Hi, we need a floor-mounted six-axis robot arm for the small fabrication shops our integrators sell to, for welding, spraying and light handling. They can't pay big-brand prices. Plan on 300 a year, with parts and labour under 9,000 dollars without the cabinet. We have a machine shop, a sheet-metal and welding shop and a paint line. Outside we can buy from foundries, forges, moulders, extruders, gear cutters, grinders, heat treaters and the usual drive and bearing catalogues.

It carries 6 kg at 1,426 mm from the waist axis to the wrist centre. The load's centre of gravity may sit 100 mm ahead of the tool face and 80 mm to the side. The waist should swing at least ±150°, the elbow 240° in all so that the arm can work behind itself, and the wrist bend ±115°. Speeds: 120°/s or better on the three big axes, 320°/s on the three wrist axes. Repeatability ±0.1 mm. If power fails it must hold its load. If the control fails at full speed and load, mechanical limits must catch the three big axes.

The tool side is ISO 9409-1-40-4-M6, with 6 bar air brought up to the forearm in 6 mm tube. Our existing cabinet feeds it: six servo drives, 220 V, 4.4 kW in all. The foot must sit on a 420 mm square plinth; the connections may overhang on one side. Keep it under 210 kg, because many customers only have a small shop crane. Expect dust, spatter and 0 to 40 °C. A customer should be able to change any motor or battery with the foot still bolted down.

---

**What the load asks of each axis**

The tool face sits 128 mm ahead of the wrist centre, so the load's centre can be 228 mm ahead and 80 mm aside: 242 mm from the bend axis. I estimate 26 kg for the upper arm, 18 for the elbow with its motors, 6 for the forearm and 3 for the hand.

- Shoulder, arm level: 26 × 0.30 + 18 × 0.75 + 6 × 1.10 + 3 × 1.27 + 6 × 1.44 = 40 kg m, or 400 N m.
- Elbow: about 120 N m by the same sum.
- Bend: 6 × 9.81 × 0.242 + 2 for the hand = 16 N m. Roll sees the same with the hand bent square.
- Flange: 6 × 9.81 × 0.08 = 4.7 N m.
- Waist: no weight to lift, but about 60 kg m² to swing.

**An arm that can reach behind itself**

The links are 220 mm from waist to shoulder, 615 mm of upper arm, then 190 mm across and 560 mm along the forearm. Reach is 220 + 615 + √(190² + 560²) = 1,426 mm.

A parallel link would let the elbow motor stay at the shoulder and lighten the arm. But such a linkage folds flat within 180°, and the elbow needs 240°. So the elbow motor rides on the elbow, which then gets 270°.

A forked upper arm would block the forearm on its way back. I put the arm on one side and bow it outward. Where it stands 185 mm below the elbow, its near face is 110 mm from the middle plane; the forearm block reaches 89.

**Three large drives with little play**

A planetary gearhead with 3 arcmin of backlash loses 1.2 mm at 1,426 mm. Waist, shoulder and elbow therefore get cycloidal reducers, whose main bearings also carry the joints.

A hollow waist reducer would take the cables up its middle, but it costs more and needs the motor beside it with another gear stage. The cost aim decides: a solid reducer with the motor on the axis, and the same 1.5 kW motor and reducer at the shoulder. The cables loop round the column instead.

The 6 N m motor through 121:1 gives about 580 N m rated after losses, against 400 at the shoulder. At the waist the rotor adds about 18 kg m² through the ratio; 580 / 78 = 7.4 rad/s², so 140°/s takes 0.33 s. The elbow's 750 W motor could give about 200 N m through 105:1, but its reducer is rated for about 165.

Motor speeds are 140 × 121 / 6 = 2,820 rpm and 170 × 105 / 6 = 2,975 rpm, both under 3,000. The brakes hold 8 × 121 = 968 N m at the shoulder and 3.2 × 105 = 336 N m at the elbow.

**Hiding two motors in the forearm**

Motors hung on the wrist would add weight where it costs most. Concentric shafts from behind the forearm need a hollow roll drive. I put both 100 W motors inside the rolling tube. Side by side, two 40 mm frames measure √(72² + 32²) + 8 = 87 mm across their rounded corners, and the tube is bored to 81. So they lie one behind the other, 14.5 mm each side of the axis, and drive forward through shafts.

The bend shaft turns a mitre pair and an 80:1 strain wave unit. The flange shaft turns a mitre pair, a toothed belt on 69.5 mm centres, a second mitre pair and a flat 50:1 unit. Rated torques are 19 and 11 N m; roll has 39 N m, its reducer's rating, from 400 W and 50:1. Bending also turns the flange's belt drive, and the controller takes that out.

Aluminium outgrows the steel shafts: 270 mm × 12 × 10⁻⁶ × 40 K = 0.13 mm. Each shaft is therefore fixed at its front bearing, and a jaw coupling carries and frees its rear end.

**Stopping a runaway**

Waist travel of ±150° leaves 60° for a stop. At the pin's radius of 128 mm that is 134 mm of arc, but a 25 mm pin and two 68 mm buffers already need 161. So the 25 mm pin meets a lever that swings 17° either way against a buffer lying below. That frees ±170°. I estimate 242 J for a full overrun, against 320 J in the buffer.

Shoulder and elbow each have a steel block running in a groove of the arm between polyurethane buffers: 303 J against 267, and 74 J against 58. The elbow block's slender nose sees an estimated 580 MPa, so it is 42CrMo4 quenched and tempered to 36 HRC.

**Iron below the elbow, aluminium above**

At 300 a year, dies for large hollow links don't fit the cost aim. Sand castings with cores do. The large ones carry 2.5 mm of machining stock, the wrist's about 2, and the main walls run from 4 mm in the wrist to 9 mm in the base.

The base is grey iron, turret and upper arm ductile iron. An aluminium upper arm would save about 16 kg but bend 2.4 times as far. From the elbow housing on, every casting is A356, which keeps the shoulder's load and the total mass down.

In the arm's plain run the smallest section, at the cable outlet, is 89 × 162 mm with 6 mm walls. Even the shoulder stop's 2,000 N m gives about 19 MPa there, and some 60 at the edge of the outlet's hole. Stiffness and castability set the wall, not strength.

The foot is 380 mm square with twelve M10 screws. The shoulder stop brings 19 kN × 0.1055 m = 2.0 kN m; that moment alone puts at most 1.4 kN on each of the four far screws, 365 mm from the tipping edge. The arm's push at shoulder height adds to it, and is to be worked out before release.

The drum's covers and the connector box are laser-cut sheet, bent or rolled. Wrist shafts and bearing housings are turned. Motors, reducers, mitre gears, belt, bearings and seals are catalogue parts.

**Cables, air and grease**

The bundle rolls in a spring sheath between the base drum and a guide wall that keeps it from the stop lever. It leaves the turret in conduit, runs up inside the upper arm, and crosses the elbow in a free arch. Coiled leads take up the forearm's roll. A 6 mm tube carries air from the panel to an outlet behind the forearm. Power and encoder plugs are coded differently so that they can't be crossed. The base's earth screw sits on a bare spot face 2.5 mm deep, as deep as the machining stock: at 1 mm, a low casting would keep some of its skin there and leave a poor earth.

Lip seals on hardened sleeves close the forearm mouth and the bend joint. Smaller seals keep the wrist's grease from belt and motors.

**Building it and getting back in**

The turret goes on the base first and its cable loop is clipped. The drum's two shells then close from the sides, so they come off again with the arm standing. Shoulder, arm, elbow and roll drive follow. The wrist is built on the bench, slides into the tube, and takes sixteen screws; its motors plug in through a hand hole. The two cells that keep the encoders' turn counts sit behind the connector panel. Before the shoulder or elbow motor comes out, the upper arm or the forearm must hang in a sling from the shop crane, since the brake goes with the motor and a prop can slip. The sling holds it in whatever pose a dead motor left it.

**Check against the brief**

- 6 kg at 1,426 mm, with the load offset: met on rated torque at every axis, with the link masses estimated.
- Travel: met at the bend with ±130°; waist and elbow, now ±170° and 270°, to be checked once the limit switches have taken their share. They may take 20° at each end of the waist and 30° in all at the elbow.
- Speed: met by the motors' top speeds; 140, 140 and 170°/s, then 450, 375 and 550°/s. All motors but the elbow's then run above rated speed, and the elbow's has almost no margin. Lifting the offset load at 320°/s takes 16 N m × 5.6 rad/s = 90 W at the bend before losses, so its 100 W motor leans on short-time torque: to be tested.
- ±0.1 mm: to be tested, first at the waist, where weight doesn't take up lost motion. The 1 arcmin usual for these reducers is 0.4 mm at full reach, so points must be approached from one side, or reducers picked for less.
- Holding on power failure: met by brakes on all six axes; those of roll, bend and flange hold 75, 28 and 17.5 N m against 16, 16 and 4.7.
- Catching an overrun: not met while a motor still drives, otherwise to be tested; the shoulder buffer has only 13% in hand, and the estimates assume that the motors no longer drive. At its peak torque the shoulder motor adds 1,700 × 0.026 / 0.1055 = 419 J over the buffer's 26 mm, 686 J against 303. Each big axis needs a limit switch wired into the cabinet's stop circuit, tripping early enough that the motor is dead at the buffer; the travel this costs, and room for the wires in the packed cable bundle, have to be worked out.
- Tool face, 6 bar air, 220 V: met, with four M6 on a 40 mm circle, 6 mm tube to the forearm and 220 V motors.
- 4.4 kW: to be tested. The motors' shaft ratings add up to 4.35 kW before losses, so the cabinet suffices only because the axes don't all pull fully at once. The buyer must also tell us whether its drives suit these motors' currents and encoders.
- Plinth: met, 380 mm; of the base, only the connector box and what it carries overhang.
- Under 210 kg: estimated 165 kg, to be weighed.
- Dust, spatter, 0 to 40 °C: to be tested.
- Spraying: not shown for flammable paint, as the motors have no explosion protection. We have to ask what will be sprayed; solvent paint would need a protected arm.
- Motors and batteries changed with the foot bolted down: met, though the wrist has to come off for its own two motors.
- Cost: not costed. Shared large drives, sand castings and catalogue gears serve it, but parts and labour must be priced against the 9,000 dollars before release.

Weak spots still open: the wrist axes have no hard stops, those of the other three can't be adjusted, so a tighter cell needs the limit switches set closer, and the hand would touch the wrist near 132° of bend, which needs stops or a controller range nearer the ±115° asked. The elbow conduit may lie on the arm when the arm is level, and needs a wear sleeve there. One hatch thread has a drill point that reaches the casting's inside, and must be made shallower.

The model that follows doesn't have the limit switches yet. They hold up its release, because they keep someone from being hurt.

design.py (build123d, millimetres) builds the pieces and their assembly, and ends with product, the parts list, where each made piece names the folder of its shop programs. Its other words: bodies: what moves as one, the first standing still; joins: how the copies of a body hold; joints: a tree, each at 0 in the pose drawn; holds_by: the pair that keeps a setting, or hand, or load; couples: gears, screws, belts and cables; cables: drawn only; order: each copy with the way it comes from, and how far; show: about six seconds of the product at work; stands: false if it is held, hung or bolted down; mounted: what a wall, door or bench holds; bends: pressed aside as the other moves; yearly: how many are made in a year; spec: the ratings, loads, sizes and flows of such a product; drives: what moves each axis; tools: tool points with their payload; unit: two parts of one bought reducer or screw; tolerances: datums, sizes and fits that matter, by piece. Part 1 of 6:

FILE: design.py
"""Six-axis industrial robot arm: 6 kg payload, 1,426 mm reach to the wrist centre."""

import math
from bisect import bisect
from functools import cache
from itertools import accumulate
from typing import NamedTuple

from build123d import *


# ---------------------------------------------------------------- kinds of feature


class Holes(NamedTuple):
    """Like holes that start in a plane and run against its normal."""
    plane: Plane
    points: list
    d: float
    depth: float
    kind: str = "through"  # through, blind, tap, tap through or ream
    head: tuple = ()  # counterbore or spot face: diameter, depth below the plane
    sink: float = 0  # diameter of a 90 degree countersink
    drill: float = 0  # length of a tap drill that breaks out behind its thread
    fine: float = 0  # pitch, if not coarse

    @property
    def pitch(self):
        return self.fine or PITCH[self.d]

    @property
    def core(self):
        return round(self.d - self.pitch + 0.001, 1)

    @property
    def drilled(self):
        return self.drill or self.depth + (3 * self.pitch if self.kind == "tap" else 0)

    def places(self, lift=0):
        """Where the screws' heads bear."""
        drop = self.head[1] if self.head else 0
        return [self.plane.location * Pos(x, y, lift - drop) for x, y in self.points]


class Seat(NamedTuple):
    """Faces and bores about one axis, cut from the side that the plane looks to."""
    plane: Plane
    steps: list  # diameter, depth below the plane, lead-in chamfer of a fit


class Motor(NamedTuple):
    frame: float
    notch: float  # corner relief for the flange screws
    flange: float
    length: float
    cap: float  # encoder cover, square
    cap_length: float
    pilot: float
    pilot_length: float
    circle: float
    screw: int
    shaft: float
    shaft_length: float
    key: float  # width of the key; 0: a plain shaft, for a clamp hub
    end_screw: int
    power_at: float  # power socket, behind the flange face
    ribs: int


class Cycloid(NamedTuple):
    """Two-stage cycloidal reducer; lengths run from the seat of its flange toward the output."""
    case: float
    flange: float
    flange_t: float
    rear: float
    front: float
    hub: float
    length: float
    case_circle: float
    case_screw: int
    hub_circle: float
    hub_screws: int
    gear: float
    gap: float  # motor face to seat
    ratio: int


class Wave(NamedTuple):
    """Strain wave unit with crossed roller bearing; lengths run from the seat of its flange."""
    pilot: float
    pilot_length: float
    flange: float
    flange_t: float
    body: float
    front: float
    hub: float
    length: float
    case_circle: float
    case_screw: int
    hub_circle: float
    hub_screw: int
    ratio: int


def ring(circle, count, start=0):
    return [(circle / 2 * cos(start + 360 * k / count), circle / 2 * sin(start + 360 * k / count)) for k in range(count)]


def corners(x, y):
    return [(x, y), (-x, y), (-x, -y), (x, -y)]


def facing(origin, normal, x_dir=(1, 0, 0)):
    return Plane(origin=origin, x_dir=x_dir, z_dir=normal)


def flip(plane):
    return facing(plane.origin, -plane.z_dir, plane.x_dir)


def radial(plane, angle, r, z):
    """The plane that touches a cylinder about the given plane's normal."""
    return facing(plane.from_local_coords((r * cos(angle), r * sin(angle), z)), plane.x_dir * cos(angle) + plane.y_dir * sin(angle), plane.z_dir)


def sin(a):
    return math.sin(math.radians(a))


def cos(a):
    return math.cos(math.radians(a))


def tan(a):
    return math.tan(math.radians(a))


# ---------------------------------------------------------------- standards
PITCH = {3: 0.5, 4: 0.7, 5: 0.8, 6: 1, 8: 1.25, 10: 1.5, 12: 1.75}
CLEAR = {3: 3.4, 4: 4.5, 5: 5.5, 6: 6.6, 8: 9, 10: 11}
HEAD = {3: 5.5, 4: 7, 5: 8.5, 6: 10, 8: 13, 10: 16}  # ISO 4762
KEY = {3: 2.5, 4: 3, 5: 4, 6: 5, 8: 6, 10: 8}
SINK = {3: 6.8, 4: 9.2, 6: 13.6}  # for ISO 10642
CLINCH = {3: (4.2, 6.3, 1.5), 4: (5.4, 7.9, 2), 5: (6.4, 8.7, 2), 6: (8.7, 11, 4)}  # self-clinching nuts: shank, body, height
CONDUIT_PITCH = 1.5
CONDUIT, CONDUIT_BORE, CONDUIT_SOCKET, CONDUIT_BARREL, CONDUIT_STRAIGHT = 25.5, 20, 14, 31, 28  # corrugated, and its fittings' locking sockets
ANGLED_UP, ANGLED_BEND, ANGLED_REACH = 30, 26, 46  # the 90 degree fitting
AIR_D = 6  # the tool's air tube
PLAY, REDUCER_PLAY, LARGE_PLAY = 0.03, 0.08, 0.1  # off the diameter of a small spigot, a cycloidal reducer's and a large milled one
TIGHT = 0.02  # off the hole of a dowel or a bearing, on the journal of a bearing; rings in aluminium also take retaining compound
SNUG = 0.012  # the same for the wrist's small bearings
SLIP, GROUND = 0.02, 0.01  # off a turned and a ground journal, for hubs and rings that slide on
LEAD = 0.5  # lead-in chamfer
CORD = 2  # O-rings
GLAND_DEPTH = 1.6  # of an O-ring's groove
THIN_CORD, THIN_GLAND, THIN_GLAND_WIDE = 1.5, 1.2, 2  # the wrist's O-rings
STOCK = 2.5  # machining stock on castings
DRAFT = 1.2
SHEET = 2
BEND_R = 2
CENTRE = [(0, 0)]
UP, DOWN = (0, 0, 1), (0, 0, -1)
FAR, NEAR = (0, 1, 0), (0, -1, 0)
AHEAD, BACK = (1, 0, 0), (-1, 0, 0)

# ---------------------------------------------------------------- axes
SHOULDER_OUT, SHOULDER_UP = 220, 440
ARM_LENGTH = 615
ELBOW_OFFSET, FOREARM_LENGTH = 190, 560
WAIST_ANGLE, ARM_LEAN, FOREARM_DIP, WRIST_BEND = 4.5, 14, 5.5, 47.5
# The controller's ranges; waist, shoulder and elbow meet a buffered stop about a degree beyond, the wrist's axes have none
WAIST_RANGE = (-170 - WAIST_ANGLE, 170 - WAIST_ANGLE)
SHOULDER_RANGE = (ARM_LEAN - 155, ARM_LEAN + 85)
ELBOW_RANGE = (-265, 5)
ROLL_RANGE = (-180, 180)
BEND_RANGE = (-130 - WRIST_BEND, 130 - WRIST_BEND)
FLANGE_RANGE = (-360, 360)
ARM_TURN = -90 - ARM_LEAN
ELBOW_TURN = FOREARM_DIP - ARM_TURN

TURRET = Rot(0, 0, WAIST_ANGLE)
ARM = TURRET * Pos(-SHOULDER_OUT, 0, SHOULDER_UP) * Rot(0, ARM_TURN, 0)  # x along the upper arm
ELBOW = ARM * Pos(ARM_LENGTH, 0, 0) * Rot(0, ELBOW_TURN, 0)  # x along the forearm
FOREARM = ELBOW * Pos(FOREARM_LENGTH, 0, -ELBOW_OFFSET)  # from the wrist centre
HAND = FOREARM * Rot(0, WRIST_BEND, 0)  # x along the flange axis

# ---------------------------------------------------------------- bought drives
MOTOR_130 = Motor(130, 22, 12, 208, 56, 36, 110, 5, 145, 8, 22, 57, 6, 6, 155, 17)
MOTOR_90 = Motor(86, 15, 10, 138, 56, 40, 80, 3, 100, 6, 16, 35, 5, 5, 94, 11)
MOTOR_80 = Motor(80, 14, 8, 110, 46, 40, 70, 3, 90, 5, 19, 35, 6, 5, 59, 11)
MOTOR_40 = Motor(40, 8, 5, 80, 25, 20, 30, 2.5, 46, 4, 8, 25, 0, 0, 70, 0)
# The reducers have the outer sizes of their catalogue classes
RV_80 = Cycloid(190, 222, 20, 20, 46, 160, 56, 206, 8, 130, 12, 36, 74, 121)
RV_20 = Cycloid(124, 145, 16, 16, 34, 104, 42, 135, 6, 76, 6, 28, 44, 105)
WAVE_25 = Wave(67, 3, 107, 14, 86, 40, 63, 46, 96, 5, 46, 6, 50)
WAVE_20 = Wave(54, 6, 92, 12, 70, 38, 50, 45, 82, 4, 36, 5, 80)  # with its own input shaft and input bearings
WAVE_17 = Wave(62, 4, 80, 8, 62, 12, 50, 14, 71, 3, 38, 3, 50)  # flat and open: the hand carries its generator
HUB_SCREW, HUB_WALL, HUB_PIN = 10, 18, 8  # links on the cycloidal reducers
CASE_START = 360 / 32
SOCKET, SOCKET_HIGH, PLUG_HIGH, PLUG_REACH = 25, 18, 46, 58  # motor plugs
MITRE_MODULE, MITRE_TEETH, MITRE_FACE, MITRE_HUB, MITRE_BACK = 1.25, 20, 5.5, 20, 23
MITRE_NOSE, MITRE_KEY, MITRE_SCREW = 9.5, 16.5, 19  # from the apex
SHIM, SHIM_OUT = 0.5, 10  # behind each mitre gear, picked from 0.1 to 0.9 in steps of 0.05 to set its mesh
MITRE_SEAT = MITRE_BACK + SHIM
SHAFT, HUB_BOSS = 8, 13  # all wrist shafts, and the boss behind a gear or pulley
FEATHER, FEATHER_LENGTH, FEATHER_SEAT, FEATHER_WAY = 2, 10, 1.2, 1  # parallel keys DIN 6885 A, and their depth in shaft and hub: 38 MPa at the motors' peak
BEARING_688, BEARING_63800, BEARING_6806, BEARING_6818 = (8, 16, 5), (10, 19, 7), (30, 42, 7), (90, 115, 13)
BEARING_684, BEARING_698, BEARING_6801, BEARING_6804 = (4, 9, 4), (8, 19, 6), (12, 21, 5), (20, 32, 7)
ROLL_SEAL, BEND_SEAL, SHAFT_SEAL = (95, 115, 8), (105, 120, 7), (10, 16, 4)  # radial lip seals
WEAR_WALL, WEAR_LENGTH = 0.25, 10  # the hard stainless sleeves that their lips run on


def case_holes(rv, plane):
    """Sixteen threads for a reducer's case."""
    return Holes(plane, ring(rv.case_circle, 16, CASE_START), rv.case_screw, round(2.7 * rv.case_screw), "tap")


def hub_holes(rv, plane):
    """The link's holes for a reducer's output flange, from the side of the screw heads."""
    return Holes(plane, ring(rv.hub_circle, rv.hub_screws, 180 / rv.hub_screws), CLEAR[HUB_SCREW], HUB_WALL, head=(HEAD[HUB_SCREW] + 4, 0))


def hub_pin(rv, plane, depth, tight=TIGHT):
    return Holes(plane, [(rv.hub_circle / 2 - 12, 0)], HUB_PIN - tight, depth, "ream")


def motor_holes(motor, plane, depth):
    return Holes(plane, ring(motor.circle, 4, 45), motor.screw, depth, "tap")


def motor_seat(motor, plane, face, depth):
    """Flange face, O-ring recess and pilot bore."""
    return Seat(plane, [(face, 0, 0), (motor.pilot + 5.2, GLAND_DEPTH, 0), (motor.pilot, depth, 0.3)])


def grease_ports(plane, spots, depth, head=(14, 0)):
    """M8x1 for a nipple or a plug, which seal on their taper threads; on a spot face or as cast."""
    return Holes(plane, spots, 8, 10, "tap", head, drill=depth, fine=1) if depth > 10 else Holes(plane, spots, 8, depth, "tap through", head, fine=1)


def zero_mark(plane):
    """One of two witness holes that stand side by side across a joint when it is mastered."""
    return Holes(plane, CENTRE, 3, 2, "blind")


def clinch_holes(plane, points, m):
    """For nuts behind a sheet whose front is the plane."""
    return Holes(plane, points, CLINCH[m][0], SHEET)


# ---------------------------------------------------------------- base
FOOT, FOOT_T, FOOT_R = 380, 18, 20
FOOT_RELIEF, FOOT_RELIEF_DEPTH = 340, 9
ANCHOR_OUT, ANCHOR_IN, FOOT_PIN = 175, 131, 160
DRUM, DRUM_TOP = 368, 218
DRUM_RIM_TOP, DRUM_SCREW_UP = 34, 26
# The drum is two open shells that go on from the sides, last, and come off with the turret in place; the box and the door close the ring
SHELL_START, SHELL_END = 0.2, 150
DRUM_WINDOW = (25, 44, 160)  # into the box: half width in degrees, sill, head
DOOR_AT, DOOR_HALF, DOOR_LOW, DOOR_HIGH = 180, 36, FOOT_T + 1, DRUM_TOP
DOOR_SCREW_HALF, DOOR_SCREWS_UP = 33, (60, 123, 186)
TURRET_UNDER = 220
COLUMN_TOP = TURRET_UNDER - RV_80.length
COLUMN_FOOT, COLUMN_HEAD, COLUMN_WALL, COLUMN_PILOT = 208, 182, 9, 5
RIB, RIB_ANGLES, PILLAR, PILLAR_R, PILLAR_ANGLES = 8, (45, 135, 225, 315), 20, 137, (52, 135, 225, 308)
# The cable loop rolls in a spring sheath, in a channel between the drum and a guide wall that keeps it from the stop
LOOP_R, SHEATH, TRAY_UP, TRAY_T, TRAY_IN, TRAY_OUT, TRAY_TAB = 164, 26, 78, 1.5, 289, 356, 18
GUIDE, GUIDE_T, GUIDE_TOP = 294, 1.5, 216
GUIDE_WINDOWS, GUIDE_WINDOW = (80, 134), (14, 112, 192)  # a key reaches the turret's clips through them, where the loop's bend never rolls: angles; half width in degrees, sill, head
CLIP, COWL_CLIP, SMALL_CLIP, CLIP_T, CLIP_WIDE, CLIP_REACH = 26, 19, 12, 2, 15, LOOP_R - PILLAR_R
LOOP_LOW, LOOP_HIGH, BASE_CLIP_ANGLE = TRAY_UP + TRAY_T + CLIP_T + CLIP / 2, 207, 45
GUIDE_NUT = Holes(radial(Plane.XY, BASE_CLIP_ANGLE, GUIDE / 2, LOOP_LOW + CLIP_REACH), CENTRE, CLINCH[6][0], GUIDE_T)  # the loop's fixed end is clipped to the wall from outside
# The waist's stop: a pin under the turret meets a lever, which swings either way against a buffer
# At full reach, load and speed the arm brings 187 J and the rotor 55 J. A buffer takes these 242 J in 18 mm, with 28 kN (320 J at 30%);
# the pin then bears 21 kN, and the pivot 49 kN, with 170 MPa at the edge of its hole.
STOP_PIN, STOP_PIN_LENGTH, STOP_PIN_DEPTH, STOP_PIN_R = 25, 50, 28, 128
PIVOT, PIVOT_SHANK, PIVOT_SHANK_LENGTH, PIVOT_HEAD, PIVOT_HEAD_T, PIVOT_UP = 45, 40, 40, 50, 5, 114
STOP_BOSS, STOP_BOSS_IN = 38, 75
STOP_BOSS_LOW, STOP_BOSS_TOP = PIVOT_UP - STOP_BOSS, PIVOT_UP + STOP_BOSS
LEVER_T, LEVER_EYE, LEVER_HEEL, LEVER_TIP, LEVER_TOP, LEVER_SWING = 20, 70, 50, 16, 217, 17
WAIST_BUFFER, WAIST_BUFFER_LENGTH, WAIST_BUFFER_UP, WAIST_BUFFER_STUD, BUFFER_WALL, BUFFER_WALL_TOP = 50, 68, 48, 10, 24, 74
STOP_FACE = facing((116, 0, PIVOT_UP), AHEAD, FAR)
PIVOT_HOLE = Seat(STOP_FACE, [(PIVOT_SHANK, STOP_FACE.origin.X - STOP_BOSS_IN + 1, LEAD)])
BUFFER_SEAT = LEVER_HEEL / 2 + WAIST_BUFFER_LENGTH - 1  # the lever presses each buffer by 1
BUFFER_THREADS = [Holes(facing((STOP_FACE.origin.X + LEVER_T / 2, s * BUFFER_SEAT, WAIST_BUFFER_UP), (0, -s * cos(DRAFT), sin(DRAFT))), CENTRE, WAIST_BUFFER_STUD, BUFFER_WALL, "tap through") for s in (1, -1)]

FOOT_UNDER = facing((0, 0, 0), DOWN)
ANCHOR_HOLES = Holes(FOOT_UNDER, corners(ANCHOR_OUT, ANCHOR_OUT) + corners(ANCHOR_OUT, ANCHOR_IN) + corners(ANCHOR_IN, ANCHOR_OUT), 11, FOOT_T)
FOOT_PINS = Holes(FOOT_UNDER, corners(FOOT_PIN, FOOT_PIN), 8, FOOT_T, "ream")
DRAINS = Holes(facing((0, 0, FOOT_T), UP), ring(290, 4, 22.5), 8, FOOT_T - FOOT_RELIEF_DEPTH)
COLUMN_SEAT = Seat(facing((0, 0, COLUMN_TOP + COLUMN_PILOT), UP), [(COLUMN_HEAD + 8, 0, 0), (RV_80.hub, COLUMN_PILOT, LEAD)])
COLUMN_UNDER = facing((0, 0, COLUMN_TOP - HUB_WALL), DOWN)
COLUMN_HOLES = hub_holes(RV_80, COLUMN_UNDER)
COLUMN_PIN = hub_pin(RV_80, facing((0, 0, COLUMN_TOP), UP), 10)
PILLAR_THREADS = Holes(facing((0, 0, TRAY_UP), UP), [(PILLAR_R * cos(a), PILLAR_R * sin(a)) for a in PILLAR_ANGLES], 6, 12, "tap")
TRAY_HOLES = Holes(PILLAR_THREADS.plane.offset(TRAY_T), PILLAR_THREADS.points, CLEAR[6], TRAY_T)
BONDING_THREAD = Holes(DRAINS.plane, [(158, 0)], 5, FOOT_T - FOOT_RELIEF_DEPTH, "tap through", head=(14, STOCK))  # on a bare spot face, which comes clean on a low casting too
DOOR_HOLES = [Holes(radial(Plane.XY, DOOR_AT + s * DOOR_SCREW_HALF, DRUM / 2 + SHEET, 0), [(z, 0) for z in DOOR_SCREWS_UP], CLEAR[4], SHEET) for s in (1, -1)]
DRUM_ANGLES = (30, 140, 220, 330)
DRUM_HOLES = [Holes(radial(Plane.XY, a, DRUM / 2, DRUM_SCREW_UP), CENTRE, CLEAR[4], SHEET) for a in DRUM_ANGLES]
RIM_THREADS = [Holes(radial(Plane.XY, a, DRUM / 2 - SHEET, DRUM_SCREW_UP), CENTRE, 4, 9, "tap through") for a in DRUM_ANGLES]
# The waist's grease goes in at the turret, down through the reducer into a well, out through the column's head and a tube, to a plug behind the door
DRAIN_TUBE, DRAIN_UNION, DRAIN_THREAD, RIM_BOSS = 8, 16, 10, 20
GREASE_WELL = Seat(facing((-13, 0, COLUMN_TOP), UP), [(11, 14, 0)])
COLUMN_PORT = Holes(radial(Plane.XY, DOOR_AT, COLUMN_HEAD / 2, COLUMN_TOP - 10), CENTRE, DRAIN_THREAD, 10, "tap", (16, 0), drill=COLUMN_HEAD / 2 + GREASE_WELL.plane.origin.X, fine=1)
RIM_PORT = Holes(radial(Plane.XY, DOOR_AT, DRUM / 2 - SHEET, DRUM_SCREW_UP), CENTRE, DRAIN_THREAD, RIM_BOSS, "tap through", fine=1)

# ---------------------------------------------------------------- connector box
BOX_HALF, BOX_TOP, BOX_FRONT = 106, 180, 291
BOX_LIP, EAR_ANGLE, EAR = 18, 37.5, 13.5
BOX_REAR = (DRUM / 2 + BEND_R + SHEET - (BOX_HALF + BEND_R) * sin(EAR_ANGLE)) / cos(EAR_ANGLE)
FLOOR_REAR = 186
EAR_SCREWS_UP = [44 + 41 * k for k in range(4)]
EAR_HOLES = [Holes(radial(Plane.XY, s * EAR_ANGLE, DRUM / 2 + SHEET, 0), [(z, 0) for z in EAR_SCREWS_UP], CLEAR[4], SHEET) for s in (1, -1)]
DRUM_NUTS = [clinch_holes(h.plane.offset(-SHEET), h.points, 4) for h in EAR_HOLES + DOOR_HOLES]
PANEL = facing((BOX_FRONT + SHEET, 0, 0), AHEAD, FAR)  # x across, y up
PANEL_IN = 10  # the panel's screws stand further from its edge, to leave metal round their nuts
LID_SPOTS = [(y, BOX_TOP - PANEL_IN) for y in (-92, 0, 92)] + [(s * (BOX_HALF - PANEL_IN), (BOX_TOP + FOOT_T) / 2) for s in (1, -1)]
SILL_SPOTS = [(y, FOOT_T + PANEL_IN) for y in (-92, 0, 92)]
PANEL_HOLES = Holes(PANEL, LID_SPOTS + SILL_SPOTS, CLEAR[4], SHEET)
LID_NUTS, SILL_NUTS = (clinch_holes(PANEL.offset(-SHEET), spots, 4) for spots in (LID_SPOTS, SILL_SPOTS))
LARGE_SOCKETS, LARGE_FLANGE, LARGE_BODY, LARGE_PITCH = [(-45, 94), (45, 94)], 46, 34, 37
POWER_CODE, ENCODER_CODE = (0, 0.2), (0.45, 0.65)  # a guide pin or a collar, as shares of the shell, keeps each plug off the other's socket
SMALL_SOCKET, SMALL_FLANGE, SMALL_BODY, SMALL_PITCH = (45, 142), 26, 14, 19
AIR_AT, EARTH_AT, VENT_AT = (0, 142), (-45, 142), (-83, 48)
SOCKET_NUTS = clinch_holes(PANEL, [(x + u, y + v) for (x, y), pitch in zip([*LARGE_SOCKETS, SMALL_SOCKET], (LARGE_PITCH, LARGE_PITCH, SMALL_PITCH)) for u, v in corners(pitch / 2, pitch / 2)], 3)
AIR_HOLE, VENT_NUT, EARTH_NUT = Holes(PANEL, [AIR_AT], 10.3, SHEET), clinch_holes(PANEL, [VENT_AT], 5), clinch_holes(PANEL, [EARTH_AT], 6)
SADDLE_AT, SADDLE_PITCH = (-64, 51), 12
SADDLE_HOLES = Holes(PANEL, [(SADDLE_AT[0], SADDLE_AT[1] + s * SADDLE_PITCH / 2) for s in (1, -1)], CLEAR[3], SHEET)
ZERO_X, ZERO_DEEP, ZERO_LEG, ZERO_WIDE, ZERO_HIGH, ZERO_STEP = 222, 14, 8, 48, 32, 14
ZERO_SPOTS = [(ZERO_X - ZERO_LEG / 2, s * 15) for s in (1, -1)]
ZERO_HOLES = Holes(facing((0, 0, BOX_TOP - SHEET), DOWN), ZERO_SPOTS, CLEAR[4], SHEET)
ZERO_THREADS = Holes(facing((0, 0, BOX_TOP), DOWN), ZERO_SPOTS, 4, 9, "tap")
ZERO_GAUGE = Holes(facing((ZERO_X, 0, BOX_TOP), AHEAD, FAR), [(s * 15, 24) for s in (1, -1)], 3, ZERO_DEEP, "tap through")
FLOOR = facing((0, 0, FOOT_T + SHEET), UP)
CELL, CELL_LENGTH, CELL_X, CELL_Y = 14.5, 50, 250, -50  # ER14505
CLAMP_T, CLAMP_WIDE, CLAMP_HALF, CLAMP_FOOT = 1, 24, 17.5, 14
FOAM, FOAM_SQUEEZED = 3, 2
CLAMP_HIGH = CELL + FOAM_SQUEEZED
CLAMP_SPOTS = [(CELL_X, CELL_Y + s * (CLAMP_HALF + CLAMP_FOOT / 2 + 1)) for s in (1, -1)]
CLAMP_HOLES = Holes(FLOOR.offset(CLAMP_T), CLAMP_SPOTS, CLEAR[3], CLAMP_T)
CLAMP_NUTS = clinch_holes(FLOOR, CLAMP_SPOTS, 3)
BOARD, BOARD_T, BOARD_HOLE, BOARD_AT, BOARD_UP = (46, 56), 1.6, 3.2, (248, 40), 8
BOARD_SPOTS = corners(BOARD[0] / 2 - 4.5, BOARD[1] / 2 - 4.5)
BOARD_PLUGS = {"J1": (-6, -21), "J2": (6, -21), "J3": (0, 21)}
STANDOFF_HOLES = Holes(FLOOR, [(BOARD_AT[0] + x, BOARD_AT[1] + y) for x, y in BOARD_SPOTS], 4.2, SHEET)

# ---------------------------------------------------------------- turret
DISC, DISC_EDGE, DISC_CROWN, DISC_ROUND = 376, 252, 262, 18
WALL = 8
HOOD, HOOD_NEAR, HOOD_FAR, HOOD_IN = 256, -90, 80, 236
HOOD_LIP, HOOD_LIP_LENGTH, TUB_ROUND = 2, 12, 4
TUB_X, TUB_R, TUB_FLARE, TUB_FLOOR, TUB_TOP, TUB_SLOPE, TUB_SWEEP = 38, 136, 31, 256, 305, 52, 170
STRUT_SLOPE = 31.5
PEDESTAL, PEDESTAL_R, MOUNT_FLOOR = 134, 14, 39
SHROUD_80 = 232
BLOCK_X, BLOCK_HALF, BLOCK_TOP = 126, 62, 318
PAD_OUT, PAD_TOP = 100, 284
LUG_OUT, LUG_HALF, LUG_TOP = 212, 35, 234
CREST_Y, CREST_BACK, CREST_FRONT, CREST_WIDE, CREST_TOP = 69, -56, 71, 20, 577
CONDUIT_AT = (153, 37)
HARNESS_AT, GLAND_AT = (-51, 147), (-8, 155)  # where the arm's harness and the shoulder motor's cables leave the disc
UNDER_RIBS, CLIP_ANGLES, CLIP_UP = (55, 155, 205, 255, 305), (135, 78), 228  # under the disc: ribs, and clips for the loop's end and the waist motor's cables

J1 = facing((0, 0, TURRET_UNDER), DOWN)  # reducer seats look toward the output
J2 = facing((-SHOULDER_OUT, 46, SHOULDER_UP), FAR)
J1_MOTOR, J2_MOTOR = (flip(p.offset(-RV_80.gap)) for p in (J1, J2))
J1_SEAT = Seat(J1, [(RV_80.case, RV_80.rear + 1, LEAD)])
J2_SEAT = Seat(J2.offset(HOOD_FAR - J2.origin.Y), [(HOOD, 0, 0), (SHROUD_80, HOOD_FAR - J2.origin.Y, 0), (RV_80.case, HOOD_FAR - J2.origin.Y + RV_80.rear + 1, LEAD)])
J1_MOTOR_SEAT, J2_MOTOR_SEAT = (motor_seat(MOTOR_130, p, 180, 11) for p in (J1_MOTOR, J2_MOTOR))
J1_CASE, J2_CASE = case_holes(RV_80, J1), case_holes(RV_80, J2)
J1_MOTOR_HOLES, J2_MOTOR_HOLES = (motor_holes(MOTOR_130, p, 20) for p in (J1_MOTOR, J2_MOTOR))
TUB_DRAINS = Holes(facing((0, 0, TUB_FLOOR), UP), [(x, s * y) for x, y in ((20, 121), (100, 100)) for s in (1, -1)], 8, 22)
GREASE_OUT = PEDESTAL / 2 + 11
J1_GREASE, J2_GREASE = grease_ports(TUB_DRAINS.plane, [(0, GREASE_OUT), (0, -GREASE_OUT)], 9), grease_ports(flip(J2.offset(-MOUNT_FLOOR)), [(0, -GREASE_OUT)], 13)
CREST = facing((-SHOULDER_OUT, CREST_Y, CREST_TOP), UP)
CREST_HOLES = [Holes(CREST, [(-19, 0), (19, 0)], 6, 9, "tap"), Holes(CREST, [(61, 0)], 10, 20, "tap")]  # the M10 takes an eyebolt, DIN 580
LIFT_THREAD = Holes(TUB_DRAINS.plane, ring(212, 1, -67.5), 10, 22, "tap", head=(26, 1.5))  # for the second eyebolt
PAD_HOLES = Holes(facing((0, 0, PAD_TOP), UP), [(x, s * y) for x, y in ((151, 91), (164, 72)) for s in (1, -1)], 6, 12, "tap")
CONDUIT_THREAD = Holes(facing((0, 0, BLOCK_TOP), UP), [CONDUIT_AT], 32, 10, "tap through", fine=CONDUIT_PITCH)
ZERO_PIN = Holes(facing((DISC / 2, 0, 293), AHEAD, UP), CENTRE, 6 - TIGHT, 8, "ream")
STOP_PIN_HOLE = Holes(J1, [(-STOP_PIN_R, 0)], STOP_PIN - 0.03, STOP_PIN_DEPTH, "ream")
CLIP_THREADS = Holes(facing((0, 0, CLIP_UP), DOWN), [(PILLAR_R * cos(a), -PILLAR_R * sin(a)) for a in CLIP_ANGLES], 6, 12, "tap")
HOOD_MARK = zero_mark(facing((1.5 - SHOULDER_OUT - HOOD / 2, HOOD_FAR - 5, SHOULDER_UP), BACK, UP))  # arm upright
HARNESS_THREAD, GLAND_THREAD = (Holes(facing((0, 0, DISC_EDGE + 1), UP), [spot], m, 10, "tap through", head=(face, 0), fine=CONDUIT_PITCH) for spot, m, face in ((HARNESS_AT, 25, 36), (GLAND_AT, 20, 30)))
STRUT = facing((-SHOULDER_OUT - HOOD / 2 * sin(STRUT_SLOPE), 0, SHOULDER_UP - HOOD / 2 * cos(STRUT_SLOPE)), (-sin(STRUT_SLOPE), 0, -cos(STRUT_SLOPE)), (cos(STRUT_SLOPE), 0, -sin(STRUT_SLOPE)))
GUARD, GUARD_T, GUARD_R, GUARD_UP, POST = 130, 6, 14, 540, 14
GUARD_HOLES = Holes(facing((0, 0, GUARD_UP + GUARD_T), UP), ring(MOTOR_130.circle, 4, 45), CLEAR[6], GUARD_T, sink=SINK[6])


class Post(NamedTuple):
    d: float
    length: float
    stud: int
    stud_length: float
    screw: int


GUARD_POST = Post(POST, GUARD_UP - J1_MOTOR.origin.Z - MOTOR_130.flange, 8, 28, 6)


class Stop(NamedTuple):
    """A block under two case screws, keyed by its tongue in a notch of the shroud, and the link's groove that its nose runs in, with a long buffer in each end."""
    r_in: float
    r_out: float
    high: float
    tongue: tuple  # width, height, radius of its tip
    foot: float  # thickness under the screws' heads
    nose: float  # half angle
    groove: float
    groove_deep: float
    buffer: float  # width
    buffer_angle: float
    half_angle: float = 20
    at: float = 90

    @property
    def r(self):
        return (self.r_in + self.r_out) / 2


# The buffers are polyurethane of 60 Shore D; pressed by 30% they fill their grooves. An overrun at full speed, reach and load brings:
#   shoulder: 113 J of links and load, 55 J of the rotor and 99 J of weight over the 26 mm stroke, 267 J in all; its buffer, 86 long, takes 303 J with 19 kN;
#   elbow: 29, 11 and 18 J over 11 mm, 58 J in all; its buffer, 38 long, takes 74 J with 11 kN. The noses then bear 210 and 580 MPa.
BUFFER_T = 25
SHOULDER_STOP = Stop(95.5, 115.5, 45, (24, 13.5, 124.5), 12, 7, 21.5, 31, 18.5, 43)
ELBOW_STOP = Stop(62.5, 73.5, 46, (14, 15.5, 82), 14.5, 6.5, 12.5, 30, 10.5, 28.5)
ELBOW_STOP_HRC = 36  # the elbow's block, with its slender nose, is quenched and tempered

# ---------------------------------------------------------------- upper arm
LOW_HUB, LOW_FACE, LOW_END, LOW_ROUND = 250, HOOD_FAR + 1, 212, 16
TOP_HUB, TOP_FACE, TOP_END, TOP_ROUND = 162, 49, 146, 40
ARM_BLEND = 20
ARM_WALL = 6
ARM_ROWS = [(0, 138, 204, -121, 121, 6, 0), (70, 135, 232, -118, 118, 6, 0), (130, 132, 239, -111, 111, 6, 0), (220, 133, 241, -100, 100, 6, 0), (330, 126, 232, -91, 91, 6, 0),
            (430, 110, 211, -85, 85, 6, 0), (520, 95, 184, -81, 81, 6, 0), (575, 90, 167, -79, 79, 6, 0), (615, 90, 154, -76, 76, 6, 0), (650, 94, 134, -58, 58, 5, 0)]
ARM_PAD_TOP, ARM_PAD_HALF, ARM_PAD_NEAR = 132, 35, 89
J3 = facing((0, 16, 0), FAR)
LOW_SEAT_Y, TOP_SEAT_Y = J2.origin.Y + RV_80.length, J3.origin.Y + RV_20.length
LOW_RECESS, TOP_RECESS = 226, 132
LOW_SEAT = Seat(facing((0, LOW_FACE, 0), NEAR), [(LOW_HUB + 6, 0, 0), (RV_80.case + 4, LOW_SEAT_Y - LOW_FACE - 8, 0), (RV_80.hub, LOW_SEAT_Y - LOW_FACE, LEAD)])
TOP_SEAT = Seat(facing((ARM_LENGTH, TOP_FACE, 0), NEAR), [(TOP_HUB + 6, 0, 0), (RV_20.case + 4, TOP_SEAT_Y - TOP_FACE - 6, 0), (RV_20.hub, TOP_SEAT_Y - TOP_FACE, LEAD)])
LOW_OUT, TOP_OUT = facing((0, LOW_SEAT_Y + HUB_WALL, 0), FAR), facing((ARM_LENGTH, TOP_SEAT_Y + HUB_WALL, 0), FAR)
LOW_HOLES, TOP_HOLES = hub_holes(RV_80, LOW_OUT), hub_holes(RV_20, TOP_OUT)
LOW_PIN, TOP_PIN = hub_pin(RV_80, flip(LOW_OUT.offset(-HUB_WALL)), 10), hub_pin(RV_20, flip(TOP_OUT.offset(-HUB_WALL)), 10)
LOW_GREASE, TOP_GREASE = grease_ports(LOW_OUT, CENTRE, HUB_WALL), grease_ports(TOP_OUT, CENTRE, HUB_WALL)
TIE_SPOTS = [(310, -20), (310, 10)]  # for a cable tie
ARM_OUTLET = Holes(Plane.XY.offset(87), [(520, 140)], 25, 14, "tap through", fine=CONDUIT_PITCH)  # the harness leaves by the rear flank
ARM_HOLES = Holes(facing((0, 95, 0), NEAR), [(173, -20), *TIE_SPOTS], 7, 58)
CLIP_POST, ARM_CLIP_X = 50, 78  # a clip on a post holds the harness clear of the recess's edge
CLIP_POST_THREAD = Holes(Plane.XY.offset(CLIP_POST), CENTRE, 6, 14, "tap")
ARM_CLIP_THREAD, ARM_BONDING = (Holes(LOW_OUT, [(ARM_CLIP_X, s * CLIP_REACH)], m, 12, "tap", head=(14, 0)) for s, m in ((1, 6), (-1, 5)))
ARM_MARKS = [zero_mark(facing((x, face + 5, hub / 2), UP)) for x, face, hub in ((0, LOW_FACE, LOW_HUB), (ARM_LENGTH, TOP_FACE, TOP_HUB))]

# ---------------------------------------------------------------- elbow housing
COWL_NEAR, COWL_FAR, COWL_NEAR_D, COWL_FAR_D, COWL_RISE, COWL_WALL = -86, TOP_FACE - 1, 156, 168, 14, 7
COWL_NOTCH_HALF, COWL_NOTCH, COWL_LIP = 36, 10, 72
SHROUD_20 = 148
BOX4_HALF, BOX4_REAR, BOX4_FRONT, BOX4_CHAMFER = 88, 50, 100, 21
CONE_ROOT, CONE_MOUTH, CONE_END, CONE_WALL, NECK_BLEND = 172, 130, 346, 6, 62
BLOCK_SCALE = 1.01  # of the block's outline to the motor plate's
NECK_COVE, NECK_COVE_X = 6, BOX4_REAR + 3  # the neck's back and its near wall run into the block in coves: their radius, and the rear one's floor
MOUTH_LENGTH = 30
SADDLE_Y, SADDLE_LENGTH, SADDLE_WIDE, SADDLE_TOP = 12, 90, 34, 96
PLATE_T, PLATE_BOSS, PLATE_PILOT = 8, 10, 150
J4 = facing((0, 0, -ELBOW_OFFSET), AHEAD, FAR)  # z along the forearm, x across, y toward the elbow axis
J4_SEAT = J4.offset(BOX4_REAR + PLATE_BOSS)
J3_MOTOR, J4_MOTOR = flip(J3.offset(-RV_20.gap)), flip(J4.offset(BOX4_REAR - PLATE_T))
J3_SEAT = Seat(J3.offset(COWL_FAR - J3.origin.Y), [(TOP_HUB + 8, 0, 0), (SHROUD_20, COWL_FAR - J3.origin.Y, 0), (RV_20.case, COWL_FAR - J3.origin.Y + RV_20.rear + 1, LEAD)])
J3_PAD, J3_PAD_HIGH = 90, 2  # under the motor
J3_MOTOR_SEAT = motor_seat(MOTOR_90, J3_MOTOR, J3_PAD, 22)
J3_CASE = case_holes(RV_20, J3)
J3_MOTOR_HOLES = motor_holes(MOTOR_90, J3_MOTOR, 12)
J3_DRIFT_HOLES = Holes(J3_MOTOR.offset(-J3_PAD_HIGH), ring(RV_20.case_circle, 16)[1:8:2], 5, RV_20.gap - J3_PAD_HIGH)  # to drive the reducer off its seat
J3_GREASE = grease_ports(J3_DRIFT_HOLES.plane, ring(106, 4, 180), 20, ())  # a nipple, and a vent for each attitude; they also hold the casting on the mill
REAR_SEAT = Seat(flip(J4.offset(BOX4_REAR)), [(PLATE_PILOT, 12, LEAD)])
MOUTH_DEPTH = ROLL_SEAL[2] + 2 + BEARING_6818[2]  # to the bearing's shoulder
MOUTH_SEAT = Seat(J4.offset(CONE_END), [(CONE_MOUTH + 30, 0, 0), (BEARING_6818[1] - TIGHT, MOUTH_DEPTH, 1)])
HATCH = facing((170, 86, -ELBOW_OFFSET - 8), FAR)  # a hand hole in the cone's far side, to the wrist motors' plugs
HATCH_OPENING, HATCH_OUTLINE = (45, 24, 12), (55, 34, 12)  # half length, half width, corner
HATCH_HOLES = Holes(HATCH.offset(SHEET), corners(46.5, 26.5), CLEAR[4], SHEET)
HATCH_THREADS = Holes(HATCH, HATCH_HOLES.points, 4, 8, "tap")
# Zero marks of elbow (forearm square to the arm, folded back) and roll
ELBOW_HOUSING_MARKS = [zero_mark(facing((-COWL_FAR_D / 2, COWL_FAR - 5, 0), BACK, UP)), zero_mark(radial(J4, 0, CONE_MOUTH / 2 + 0.6, CONE_END - 5))]
PLATE_SPOTS = corners(68, 62)
PLATE_HOLES = Holes(J4_MOTOR, PLATE_SPOTS, CLEAR[6], PLATE_T)
PLATE_THREADS = Holes(REAR_SEAT.plane, PLATE_SPOTS, 6, 15, "tap")
J4_MOTOR_SEAT = Seat(J4_MOTOR, motor_seat(MOTOR_80, J4_MOTOR, 0, 5).steps[1:])
J4_GLAND = (76, 82)  # of the O-ring under the roll reducer
J4_UNIT_SEAT = Seat(J4_SEAT, [(WAVE_25.pilot, PLATE_T + PLATE_BOSS, LEAD)])
J4_MOTOR_HOLES = motor_holes(MOTOR_80, J4_MOTOR, 11)
J4_CASE = Holes(J4_SEAT, ring(WAVE_25.case_circle, 8, 22.5), WAVE_25.case_screw, 13, "tap")
PLATE_SOCKETS = Holes(J4_MOTOR, [(60, 16), (60, -16)], 20, PLATE_T + PLATE_BOSS, "tap through", fine=CONDUIT_PITCH)  # for the M23 hybrid sockets of the wrist motors' leads
AIR_OUTLET_THREAD = Holes(J4_MOTOR, [(50, 41)], 4, 9, "tap")
BRACKET_WIDE, BRACKET_T, BRACKET_HIGH, BRACKET_FOOT, BRACKET_FOOT_T, BRACKET_Y = 70, 18, 78, 14, 6, 9
BRACKET_SPOTS = [(s * 17, BRACKET_Y - BRACKET_FOOT / 2) for s in (1, -1)]
BRACKET_HOLES = Holes(facing((0, 0, SADDLE_TOP + BRACKET_FOOT_T), UP), BRACKET_SPOTS, CLEAR[4], BRACKET_FOOT_T, sink=SINK[4])
SADDLE_THREADS = Holes(facing((0, 0, SADDLE_TOP), UP), BRACKET_SPOTS, 4, 12, "tap")
BRACKET_EYE_UP = SADDLE_TOP + BRACKET_HIGH - 17
BRACKET_EYE = Holes(facing((0, BRACKET_Y, BRACKET_EYE_UP), NEAR), CENTRE, 25.5, BRACKET_T)
COWL_CLIP_THREAD = Holes(facing((-86, -14, 6), BACK, NEAR), CENTRE, 6, 12, "tap")  # on a boss; its clip takes the harness's pull before the plugs

# ---------------------------------------------------------------- torque tube, along z from the reducer's flange
TUBE_START = J4_SEAT.origin.X + WAVE_25.length
TUBE, TUBE_BORE, TUBE_WALL, TUBE_PILOT = 89, 80, 9, 3
RING_T, RING_CIRCLE, RING_PILOT, RING_PILOT_LENGTH = 8, 118, 100, 3
TUBE_END = CONE_END + 1 + RING_T - TUBE_START
TUBE_BEARING = CONE_END - TUBE_START - MOUTH_DEPTH
PACK_BORE, PACK_DEPTH = 81, 140  # bored true to the pilot, 1.5 clear of mount, carrier and motor flanges; the cored part behind clears the rear motor by 3.5
RING_THREADS = Holes(Plane.XY.offset(TUBE_END), ring(RING_CIRCLE, 16), 4, RING_T, "tap through")
TUBE_HOLES = Holes(Plane.XY.offset(TUBE_WALL), ring(WAVE_25.hub_circle, 8, 22.5), CLEAR[WAVE_25.hub_screw], TUBE_WALL)
TUBE_EYE, TUBE_SEAT = 36, 59  # the hole in its floor, and the face under the screw heads
TUBE_FLAT, TUBE_PAD, TUBE_FLAT_HALF = 41, 35, 41  # a flat round the window, and the pad behind it
TUBE_WINDOW, WINDOW_OPENING = radial(Plane.XY, 0, TUBE_FLAT, HATCH.origin.X - TUBE_START), (28, 11, 6)  # half length, half width, corner
WINDOW_THREADS = Holes(TUBE_WINDOW, [(-35, 0), (35, 0)], 4, TUBE_FLAT - TUBE_PAD, "tap through")
RING_PIN = Holes(RING_THREADS.plane, ring(RING_CIRCLE, 1, -33.75), 4 - TIGHT, RING_T + 1, "ream")  # clocks the wrist
TUBE_MARK = zero_mark(radial(Plane.XY, 0, CONE_MOUTH / 2, TUBE_END - RING_T / 2))

# ---------------------------------------------------------------- wrist body, from the wrist centre
ROOT_X = TUBE_START + TUBE_END - FOREARM_LENGTH
WRIST_ROOT, WRIST_TIP, WRIST_WALL, WRIST_FLANGE_T = 96, 58, 4, 6
CROSS_TUBE, CROSS_NEAR, FLARE_START, FLARE_END, BARREL, BARREL_END = 80, -40, 16, 37, 133, 89
BARREL_TRACK, TRACK_START, BARREL_BORE, BARREL_ROOM = BEND_SEAL[0], 78, WAVE_20.flange + 4, 106
BARREL_SLOT_FLOOR, BARREL_SLOT_Y, BARREL_SLOT = 63, 43, 6  # a shallow slot across the barrel's front
SHAFT_Y = 14.5  # the two drive shafts lie this far each side of the forearm axis
BULKHEAD_REAR, BULKHEAD_FACE, BULKHEAD_FRONT = -37, -34, -26  # closes the gears' grease room
RETAINER, RETAINER_T, BEARING_LIP = 49, 6, 13.5  # holds the pinions' bearings against their lips, and carries their shafts' seals
PINION_CORD, PINION_GLAND = 1, (19, 0.75, 0)  # an O-ring round each of these bearings, under the retainer
MOUNT, MOUNT_T, MOUNT_RECESS = 78, 8, 2
AXIS4 = facing((0, 0, 0), AHEAD, FAR)
AXIS5 = facing((0, 0, 0), FAR)
J5 = AXIS5.offset(48)
BEND_APEX = J5.origin.Y - SHAFT_Y  # of the mitre gear, behind the reducer's seat
ROOT = flip(AXIS4.offset(ROOT_X - RING_PILOT_LENGTH))
MOUNT_SEAT = Seat(ROOT, [(MOUNT, MOUNT_RECESS, 0.3)])
RING_HOLES = Holes(ROOT.offset(-RING_PILOT_LENGTH), RING_THREADS.points, CLEAR[4], WRIST_FLANGE_T)
RING_PIN_HOLE = Holes(RING_HOLES.plane, [(x, -y) for x, y in RING_PIN.points], 4, WRIST_FLANGE_T + 1, "ream")
MOUNT_SPOTS = corners(9, 33)
MOUNT_THREADS = Holes(ROOT.offset(-MOUNT_RECESS), MOUNT_SPOTS, 4, 10, "tap")
MOUNT_BACK = ROOT.offset(MOUNT_T - MOUNT_RECESS)

MOUNT_HOLES = Holes(MOUNT_BACK, MOUNT_SPOTS, CLEAR[4], MOUNT_T)
# The carrier is a channel round the flange drive shaft: it places the rear motor, and leads its heat to the wrist casting
CARRIER_LENGTH, CARRIER_HALF, CARRIER_WEB, CARRIER_EDGE, CARRIER_TOP, CARRIER_CHAMFER, CARRIER_SLOT = 122, 26, -34.5, -7, 7, 8, 24
CARRIER_FRONT, CARRIER_BACK = flip(MOUNT_BACK), MOUNT_BACK.offset(CARRIER_LENGTH)
CARRIER_THREADS = Holes(CARRIER_FRONT, [(-14, 19), (-14, -19)], 5, 11, "tap")
CARRIER_PINS = Holes(CARRIER_FRONT, [(-27, 14), (-27, -14)], 4 - TIGHT, 7, "ream")
CARRIER_HOLES = Holes(MOUNT_BACK, CARRIER_THREADS.points, CLEAR[5], MOUNT_T)
MOUNT_PIN = Holes(MOUNT_BACK, CARRIER_PINS.points[:1], 4, MOUNT_T + 1, "ream")
PIN_SLOT, PIN_SLOT_PLAY = Plane(origin=MOUNT_BACK.from_local_coords(CARRIER_PINS.points[1]), x_dir=MOUNT_BACK.y_dir, z_dir=MOUNT_BACK.z_dir), 0.5  # the second dowel only clocks the carrier
J5_MOTOR, J6_MOTOR = (facing(p.from_local_coords((y, 0)), BACK, FAR) for p, y in ((MOUNT_BACK, SHAFT_Y), (CARRIER_BACK, -SHAFT_Y)))
J5_MOTOR_HOLES, J6_MOTOR_HOLES = (Holes(p, ring(MOTOR_40.circle, 2, 45), MOTOR_40.screw, MOUNT_T + 2, kind) for p, kind in ((J5_MOTOR, "tap through"), (J6_MOTOR, "tap")))
J5_MOTOR_SEAT, J6_MOTOR_SEAT = Seat(J5_MOTOR, [(MOTOR_40.pilot, MOUNT_T, 0.3)]), Seat(J6_MOTOR, [(MOTOR_40.pilot, 3.5, 0.3)])
SHAFT_PASS, CARRIER_PASS = Holes(MOUNT_BACK, [(-SHAFT_Y, 0)], 18, MOUNT_T), Holes(J6_MOTOR, CENTRE, 18, MOUNT_T + 1)
BULKHEAD_SEAT = Seat(flip(AXIS4.offset(BULKHEAD_FACE)), [(RETAINER + 1, 0, 0)])
PINION_SEATS = [Seat(facing((BULKHEAD_FACE, y, 0), BACK, FAR), [PINION_GLAND, (BEARING_688[1] - SNUG, BEARING_688[2], 0.3), (BEARING_LIP, BULKHEAD_FRONT - BULKHEAD_FACE + 1, 0)]) for y in (SHAFT_Y, -SHAFT_Y)]
SEAT_RELIEF, SEAT_RELIEF_WIDE = 16.6, 0.8  # at the floor of each, for the reamer to run out
RETAINER_THREADS = Holes(BULKHEAD_SEAT.plane, [(0, 14), (0, -14)], 4, BULKHEAD_FRONT - BULKHEAD_FACE, "tap through")
RETAINER_HOLES = Holes(BULKHEAD_SEAT.plane.offset(RETAINER_T), RETAINER_THREADS.points, CLEAR[4], RETAINER_T, sink=SINK[4])  # the screws' cones centre the seals on the bearings
RETAINER_SEATS = [Seat(seat.plane.offset(RETAINER_T), [(SHAFT_SEAL[1] - TIGHT, SHAFT_SEAL[2], 0.3), (BEARING_LIP, RETAINER_T + 0.5, 0)]) for seat in PINION_SEATS]
BARREL_SEAT = Seat(AXIS5.offset(BARREL_END), [(BARREL, 0, 0), (BARREL_BORE, BARREL_END - J5.origin.Y, 0), (WAVE_20.pilot, BARREL_END - J5.origin.Y + 12, LEAD)])
J5_CASE = Holes(J5, ring(WAVE_20.case_circle, 8, 22.5), WAVE_20.case_screw, 10, "tap")
# Both gear rooms are filled with the outlet open, through a nipple that then makes way for a flush plug: the hand sweeps over the wrist's.
# Warmed by 40 K they hold 14 kPa, and their lip seals bear 30. The retainer's screws and the flanges of the bend and flange reducers take sealant.
WRIST_GREASE = grease_ports(facing((0, 0, -CROSS_TUBE / 2 - 0.5), DOWN), [(0, 0), (0, 22)], 6, ())  # inlet and outlet
# A jaw coupling's preloaded spider carries each drive shaft's rear end, and slides as the aluminium outgrows the shaft; the front hubs are clamped last, through ports
COUPLING, COUPLING_LENGTH, COUPLING_HUB, COUPLING_PITCH, COUPLING_SCREW_OUT = 16, 20, 7, 14, 5.5
JAW_ANGLE, JAW_GAP = 45, 0.5  # a jaw's width, and the room before its tip
SHAFT_GAP = COUPLING_LENGTH - 2 * COUPLING_HUB  # between the shafts' ends, for the spider
COUPLING_AT = MOTOR_40.shaft_length + SHAFT_GAP / 2  # its middle from the motor's face
COUPLING_PORT = grease_ports(facing((J5_MOTOR.origin.X + COUPLING_AT + COUPLING_PITCH / 2, WRIST_ROOT / 2 + 0.5, 0), FAR), CENTRE, 8, ())  # a key reaches the bend motor's coupling through it
BARREL_MARK = zero_mark(facing((0, TRACK_START - 4, 1.2 - BARREL / 2), DOWN))
HOUSING_FLANGE, HOUSING_T, HOUSING_PILOT = 76, 5, WAVE_20.pilot
CROSS_SEAT = Seat(flip(AXIS5.offset(CROSS_NEAR)), [(CROSS_TUBE + 4, 0, 0), (HOUSING_PILOT + 2 * THIN_GLAND_WIDE, THIN_GLAND, 0), (HOUSING_PILOT, 11, 0.3)])
HOUSING_THREADS = Holes(CROSS_SEAT.plane, ring(66, 4, 45), 3, 7, "tap")
HOUSING_HOLES = Holes(CROSS_SEAT.plane.offset(HOUSING_T), HOUSING_THREADS.points, CLEAR[3], HOUSING_T, sink=SINK[3])

# ---------------------------------------------------------------- hand, from the wrist centre
CHEEK, CHEEK_CENTRES, CHEEK_IN, CHEEK_OUT, COVER_OUT, COVER_WALL = 92, 75, -49, -58, -76, 2.4
BELT_PITCH, BELT_TEETH, BELT_WIDE, PULLEY_TEETH = 5, 48, 9, 20  # HTD 240-5M-9
CROSS_X = (BELT_TEETH - PULLEY_TEETH) * BELT_PITCH / 2 - 0.5  # leaves 1 of belt for the idler to take up
PULLEY = PULLEY_TEETH * BELT_PITCH / math.pi - 1.14
PULLEY_FLANGE, PULLEY_BOSS, PULLEY_WIDE, PULLEY_KEY = 35, 2, 9.5, 6
GROOVE_R, GROOVE_DEEP, GROOVE_TIP, GROOVE_FLANK = 1.56, 2.16, 0.48, 7  # the HTD 5M gap: floor radius, depth, tip radius, flank angle
BELT_BACK = 1.7  # over the teeth
# The idler is a third toothed wheel inside the belt, which so never bends backward; from mid-throw its eccentric gives back 0.6 of belt, or takes up 0.8 more
THROW, IDLER_WIDE, IDLER_LIP, ECCENTRIC, ECCENTRIC_LENGTH, ECCENTRIC_FLATS = 2, 10.5, 17, 16, 15, 2.8
BELT_LIFT = math.sqrt(((BELT_TEETH - PULLEY_TEETH) * BELT_PITCH - CROSS_X) ** 2 - CROSS_X ** 2) / 2
HOUSING_END = CHEEK_OUT + 1
PULLEY_END = HOUSING_END - PULLEY_BOSS - 1 - PULLEY_WIDE
BELT_MIDDLE = CHEEK_OUT - PULLEY_END - PULLEY_WIDE / 2  # over the cheek's face
BEAM_NOSE, BEAM_WIDE_X, BEAM_HALF, BEAM_END, BEAM_END_HALF, BEAM_FAR, BEAM_BLEND = 17.5, 92, 46, 118, 39, 88, 18  # its cast flanks clear the wrist's cone at both ends of the bend
BOSS, BOSS_END = 87, 120
SEAL_RING, SEAL_RING_T, SEAL_CIRCLE, SEAL_SPIGOT = 138, 6, 129, 123
DRUM5, DRUM5_OUT, TAIL_OUT, CROWN_END = 128, 110, 97, 88
CARTRIDGE, CARTRIDGE_FLANGE, CARTRIDGE_T = 28, 46, 3
J6 = facing((106, 0, 0), AHEAD, FAR)
J6_FLOOR, GEAR_ROOM, INPUT_COLLAR = J6.origin.X - WAVE_17.pilot_length - 1, 29, 23
INPUT_BEARING = J6_FLOOR - BEARING_6804[2]
J6_SEAT = Seat(J6.offset(BOSS_END - J6.origin.X), [(BOSS + 6, 0, 0), (WAVE_17.flange + 1, BOSS_END - J6.origin.X, 0), (WAVE_17.pilot, BOSS_END - J6_FLOOR, LEAD),
                                                   (BEARING_6804[1] - SNUG, BOSS_END - INPUT_BEARING, 0.3), (GEAR_ROOM, BOSS_END - CROSS_X, 0)])
INPUT_AXIS = facing((CROSS_X, 0, 0), AHEAD, NEAR)  # from the apex of the hand's mitre gears
TAIL_SEAT = Seat(INPUT_AXIS, [(BEARING_684[1] - SNUG, BEARING_684[2], 0.3), (7.8, BEARING_684[2] + 1, 0)])
TAIL_WALL = 2.5  # between that seat and the floor of the cartridge's bore
KEEPER, KEEPER_T = 45, 1  # holds the input bearing in its seat
KEEPER_THREADS = Holes(INPUT_AXIS.offset(J6_FLOOR - CROSS_X), ring(39, 3, 180), 3, 7, "tap")
KEEPER_HOLES = [Holes(KEEPER_THREADS.plane.offset(KEEPER_T), spots, d, KEEPER_T) for spots, d in ((KEEPER_THREADS.points, CLEAR[3]), (CENTRE, GEAR_ROOM))]
J6_CASE = Holes(J6, ring(WAVE_17.case_circle, 8, 22.5), WAVE_17.case_screw, 7, "tap")
CHEEK_FACE = facing((0, CHEEK_OUT, 0), NEAR)
# The pivot bearing alone centres the hand. Its seat is bored with the cheek's dowel holes, its inner ring slides on its journal,
# and the cheek has HUB_FLOAT round the reducer's hub, whose screws are tightened last
PIVOT_LIP, PIVOT_FLOAT, HUB_FLOAT = 1.5, 0.5, 0.3
PIVOT_Y = CHEEK_OUT + PIVOT_LIP
PIVOT_EYE = Seat(CHEEK_FACE, [(BEARING_6806[1] - 3, CHEEK_IN - CHEEK_OUT + 1, 0)])
PIVOT_SEAT = Seat(AXIS5.offset(CHEEK_IN), [(BEARING_6806[1] - TIGHT, CHEEK_IN - PIVOT_Y, LEAD)])
CARTRIDGE_SEAT = Seat(facing((CROSS_X, CHEEK_OUT, 0), NEAR), [(CARTRIDGE_FLANGE + 1, CARTRIDGE_T + 1, 0), (CARTRIDGE, -CHEEK_OUT - BEARING_684[1] / 2 - TAIL_WALL, 1)])
CARTRIDGE_SPOTS = [(18.5 * cos(a), 18.5 * sin(a)) for a in (-70, 0, 70)]
CARTRIDGE_THREADS = Holes(CARTRIDGE_SEAT.plane.offset(-CARTRIDGE_T - 1), CARTRIDGE_SPOTS, 3, 8, "tap")
CARTRIDGE_HOLES = Holes(CARTRIDGE_SEAT.plane.offset(-1), CARTRIDGE_SPOTS, CLEAR[3], CARTRIDGE_T, sink=SINK[3])
COVER_SPOTS = [(x + 41.5 * cos(a), s * 41.5 * sin(a)) for x, a in ((0, 135), (CHEEK_CENTRES / 2, 90), (CHEEK_CENTRES, 45)) for s in (1, -1)]
COVER_THREADS = Holes(CHEEK_FACE, COVER_SPOTS, 3, CHEEK_IN - CHEEK_OUT, "tap through")
IDLER_THREAD = Holes(CHEEK_FACE, [(CROSS_X / 2 - THROW, BELT_LIFT)], 4, CHEEK_IN - CHEEK_OUT, "tap through")
COVER_HOLES = Holes(CHEEK_FACE.offset(CHEEK_OUT - COVER_OUT), COVER_SPOTS, CLEAR[3], CHEEK_OUT - COVER_OUT, head=(6, 3.5))
BEAM_FACE = AXIS5.offset(BEAM_FAR)
TAIL_SPOTS, TAIL_PIN_SPOTS = [(x, s * y) for x, y in ((97, 35), (110, 31)) for s in (1, -1)], [(102, 22), (102, -22)]
BEAM_THREADS, BEAM_PINS = Holes(BEAM_FACE, TAIL_SPOTS, 5, 13, "tap"), Holes(BEAM_FACE, TAIL_PIN_SPOTS, 5 - TIGHT, 8, "ream")
TAIL_HOLES = Holes(AXIS5.offset(TAIL_OUT), TAIL_SPOTS, CLEAR[5], TAIL_OUT - BEAM_FAR, head=(10, 4))
TAIL_PIN = Holes(flip(BEAM_FACE), TAIL_PIN_SPOTS[:1], 5, TAIL_OUT - BEAM_FAR, "ream")
TAIL_SLOT = facing(TAIL_PIN.plane.from_local_coords(TAIL_PIN_SPOTS[1]), NEAR, UP)  # the second dowel only clocks the cheek
J5_HUB_Y = J5.origin.Y + WAVE_20.length
DRUM5_SEAT = Seat(flip(BEAM_FACE), [(SEAL_SPIGOT, 2.5, 0.3), (WAVE_20.hub + HUB_FLOAT, J5_HUB_Y - BEAM_FAR, 0.3)])
DRUM5_HOLES = Holes(AXIS5.offset(DRUM5_OUT), ring(WAVE_20.hub_circle, 8, 22.5), CLEAR[WAVE_20.hub_screw], DRUM5_OUT - J5_HUB_Y, head=(10, 5.5))
SEAL_THREADS = Holes(flip(BEAM_FACE), ring(SEAL_CIRCLE, 16, 11.25), 3, 5, "tap")
SEAL_HOLES = Holes(flip(BEAM_FACE).offset(SEAL_RING_T), SEAL_THREADS.points, CLEAR[3], SEAL_RING_T)
CHEEK_MARK = zero_mark(facing((0, BEAM_FAR + 4, -SEAL_RING / 2), DOWN))
FLANGE_MARK = zero_mark(facing((BEAM_END, 55, 0), AHEAD, FAR))  # the tool flange's pin hole points at it
TOOL_FLANGE, TOOL_T, TOOL_RECESS, TOOL_SPIGOT = 50, 8, 25, 20  # ISO 9409-1-40-4-M6
TOOL = J6.offset(WAVE_17.length)
TOOL_FACE = Plane.XY.offset(TOOL_T)
TOOL_THREADS = Holes(TOOL_FACE, ring(40, 4, 45), 6, TOOL_T, "tap through")
TOOL_PIN = Holes(TOOL_FACE, [(20, 0)], 6, TOOL_T, "ream")
TOOL_HOLES = Holes(TOOL_FACE, ring(WAVE_17.hub_circle, 8, 22.5), CLEAR[3], TOOL_T, head=(6, 3.5))

# ---------------------------------------------------------------- sketching and cutting
SUB = Mode.SUBTRACT
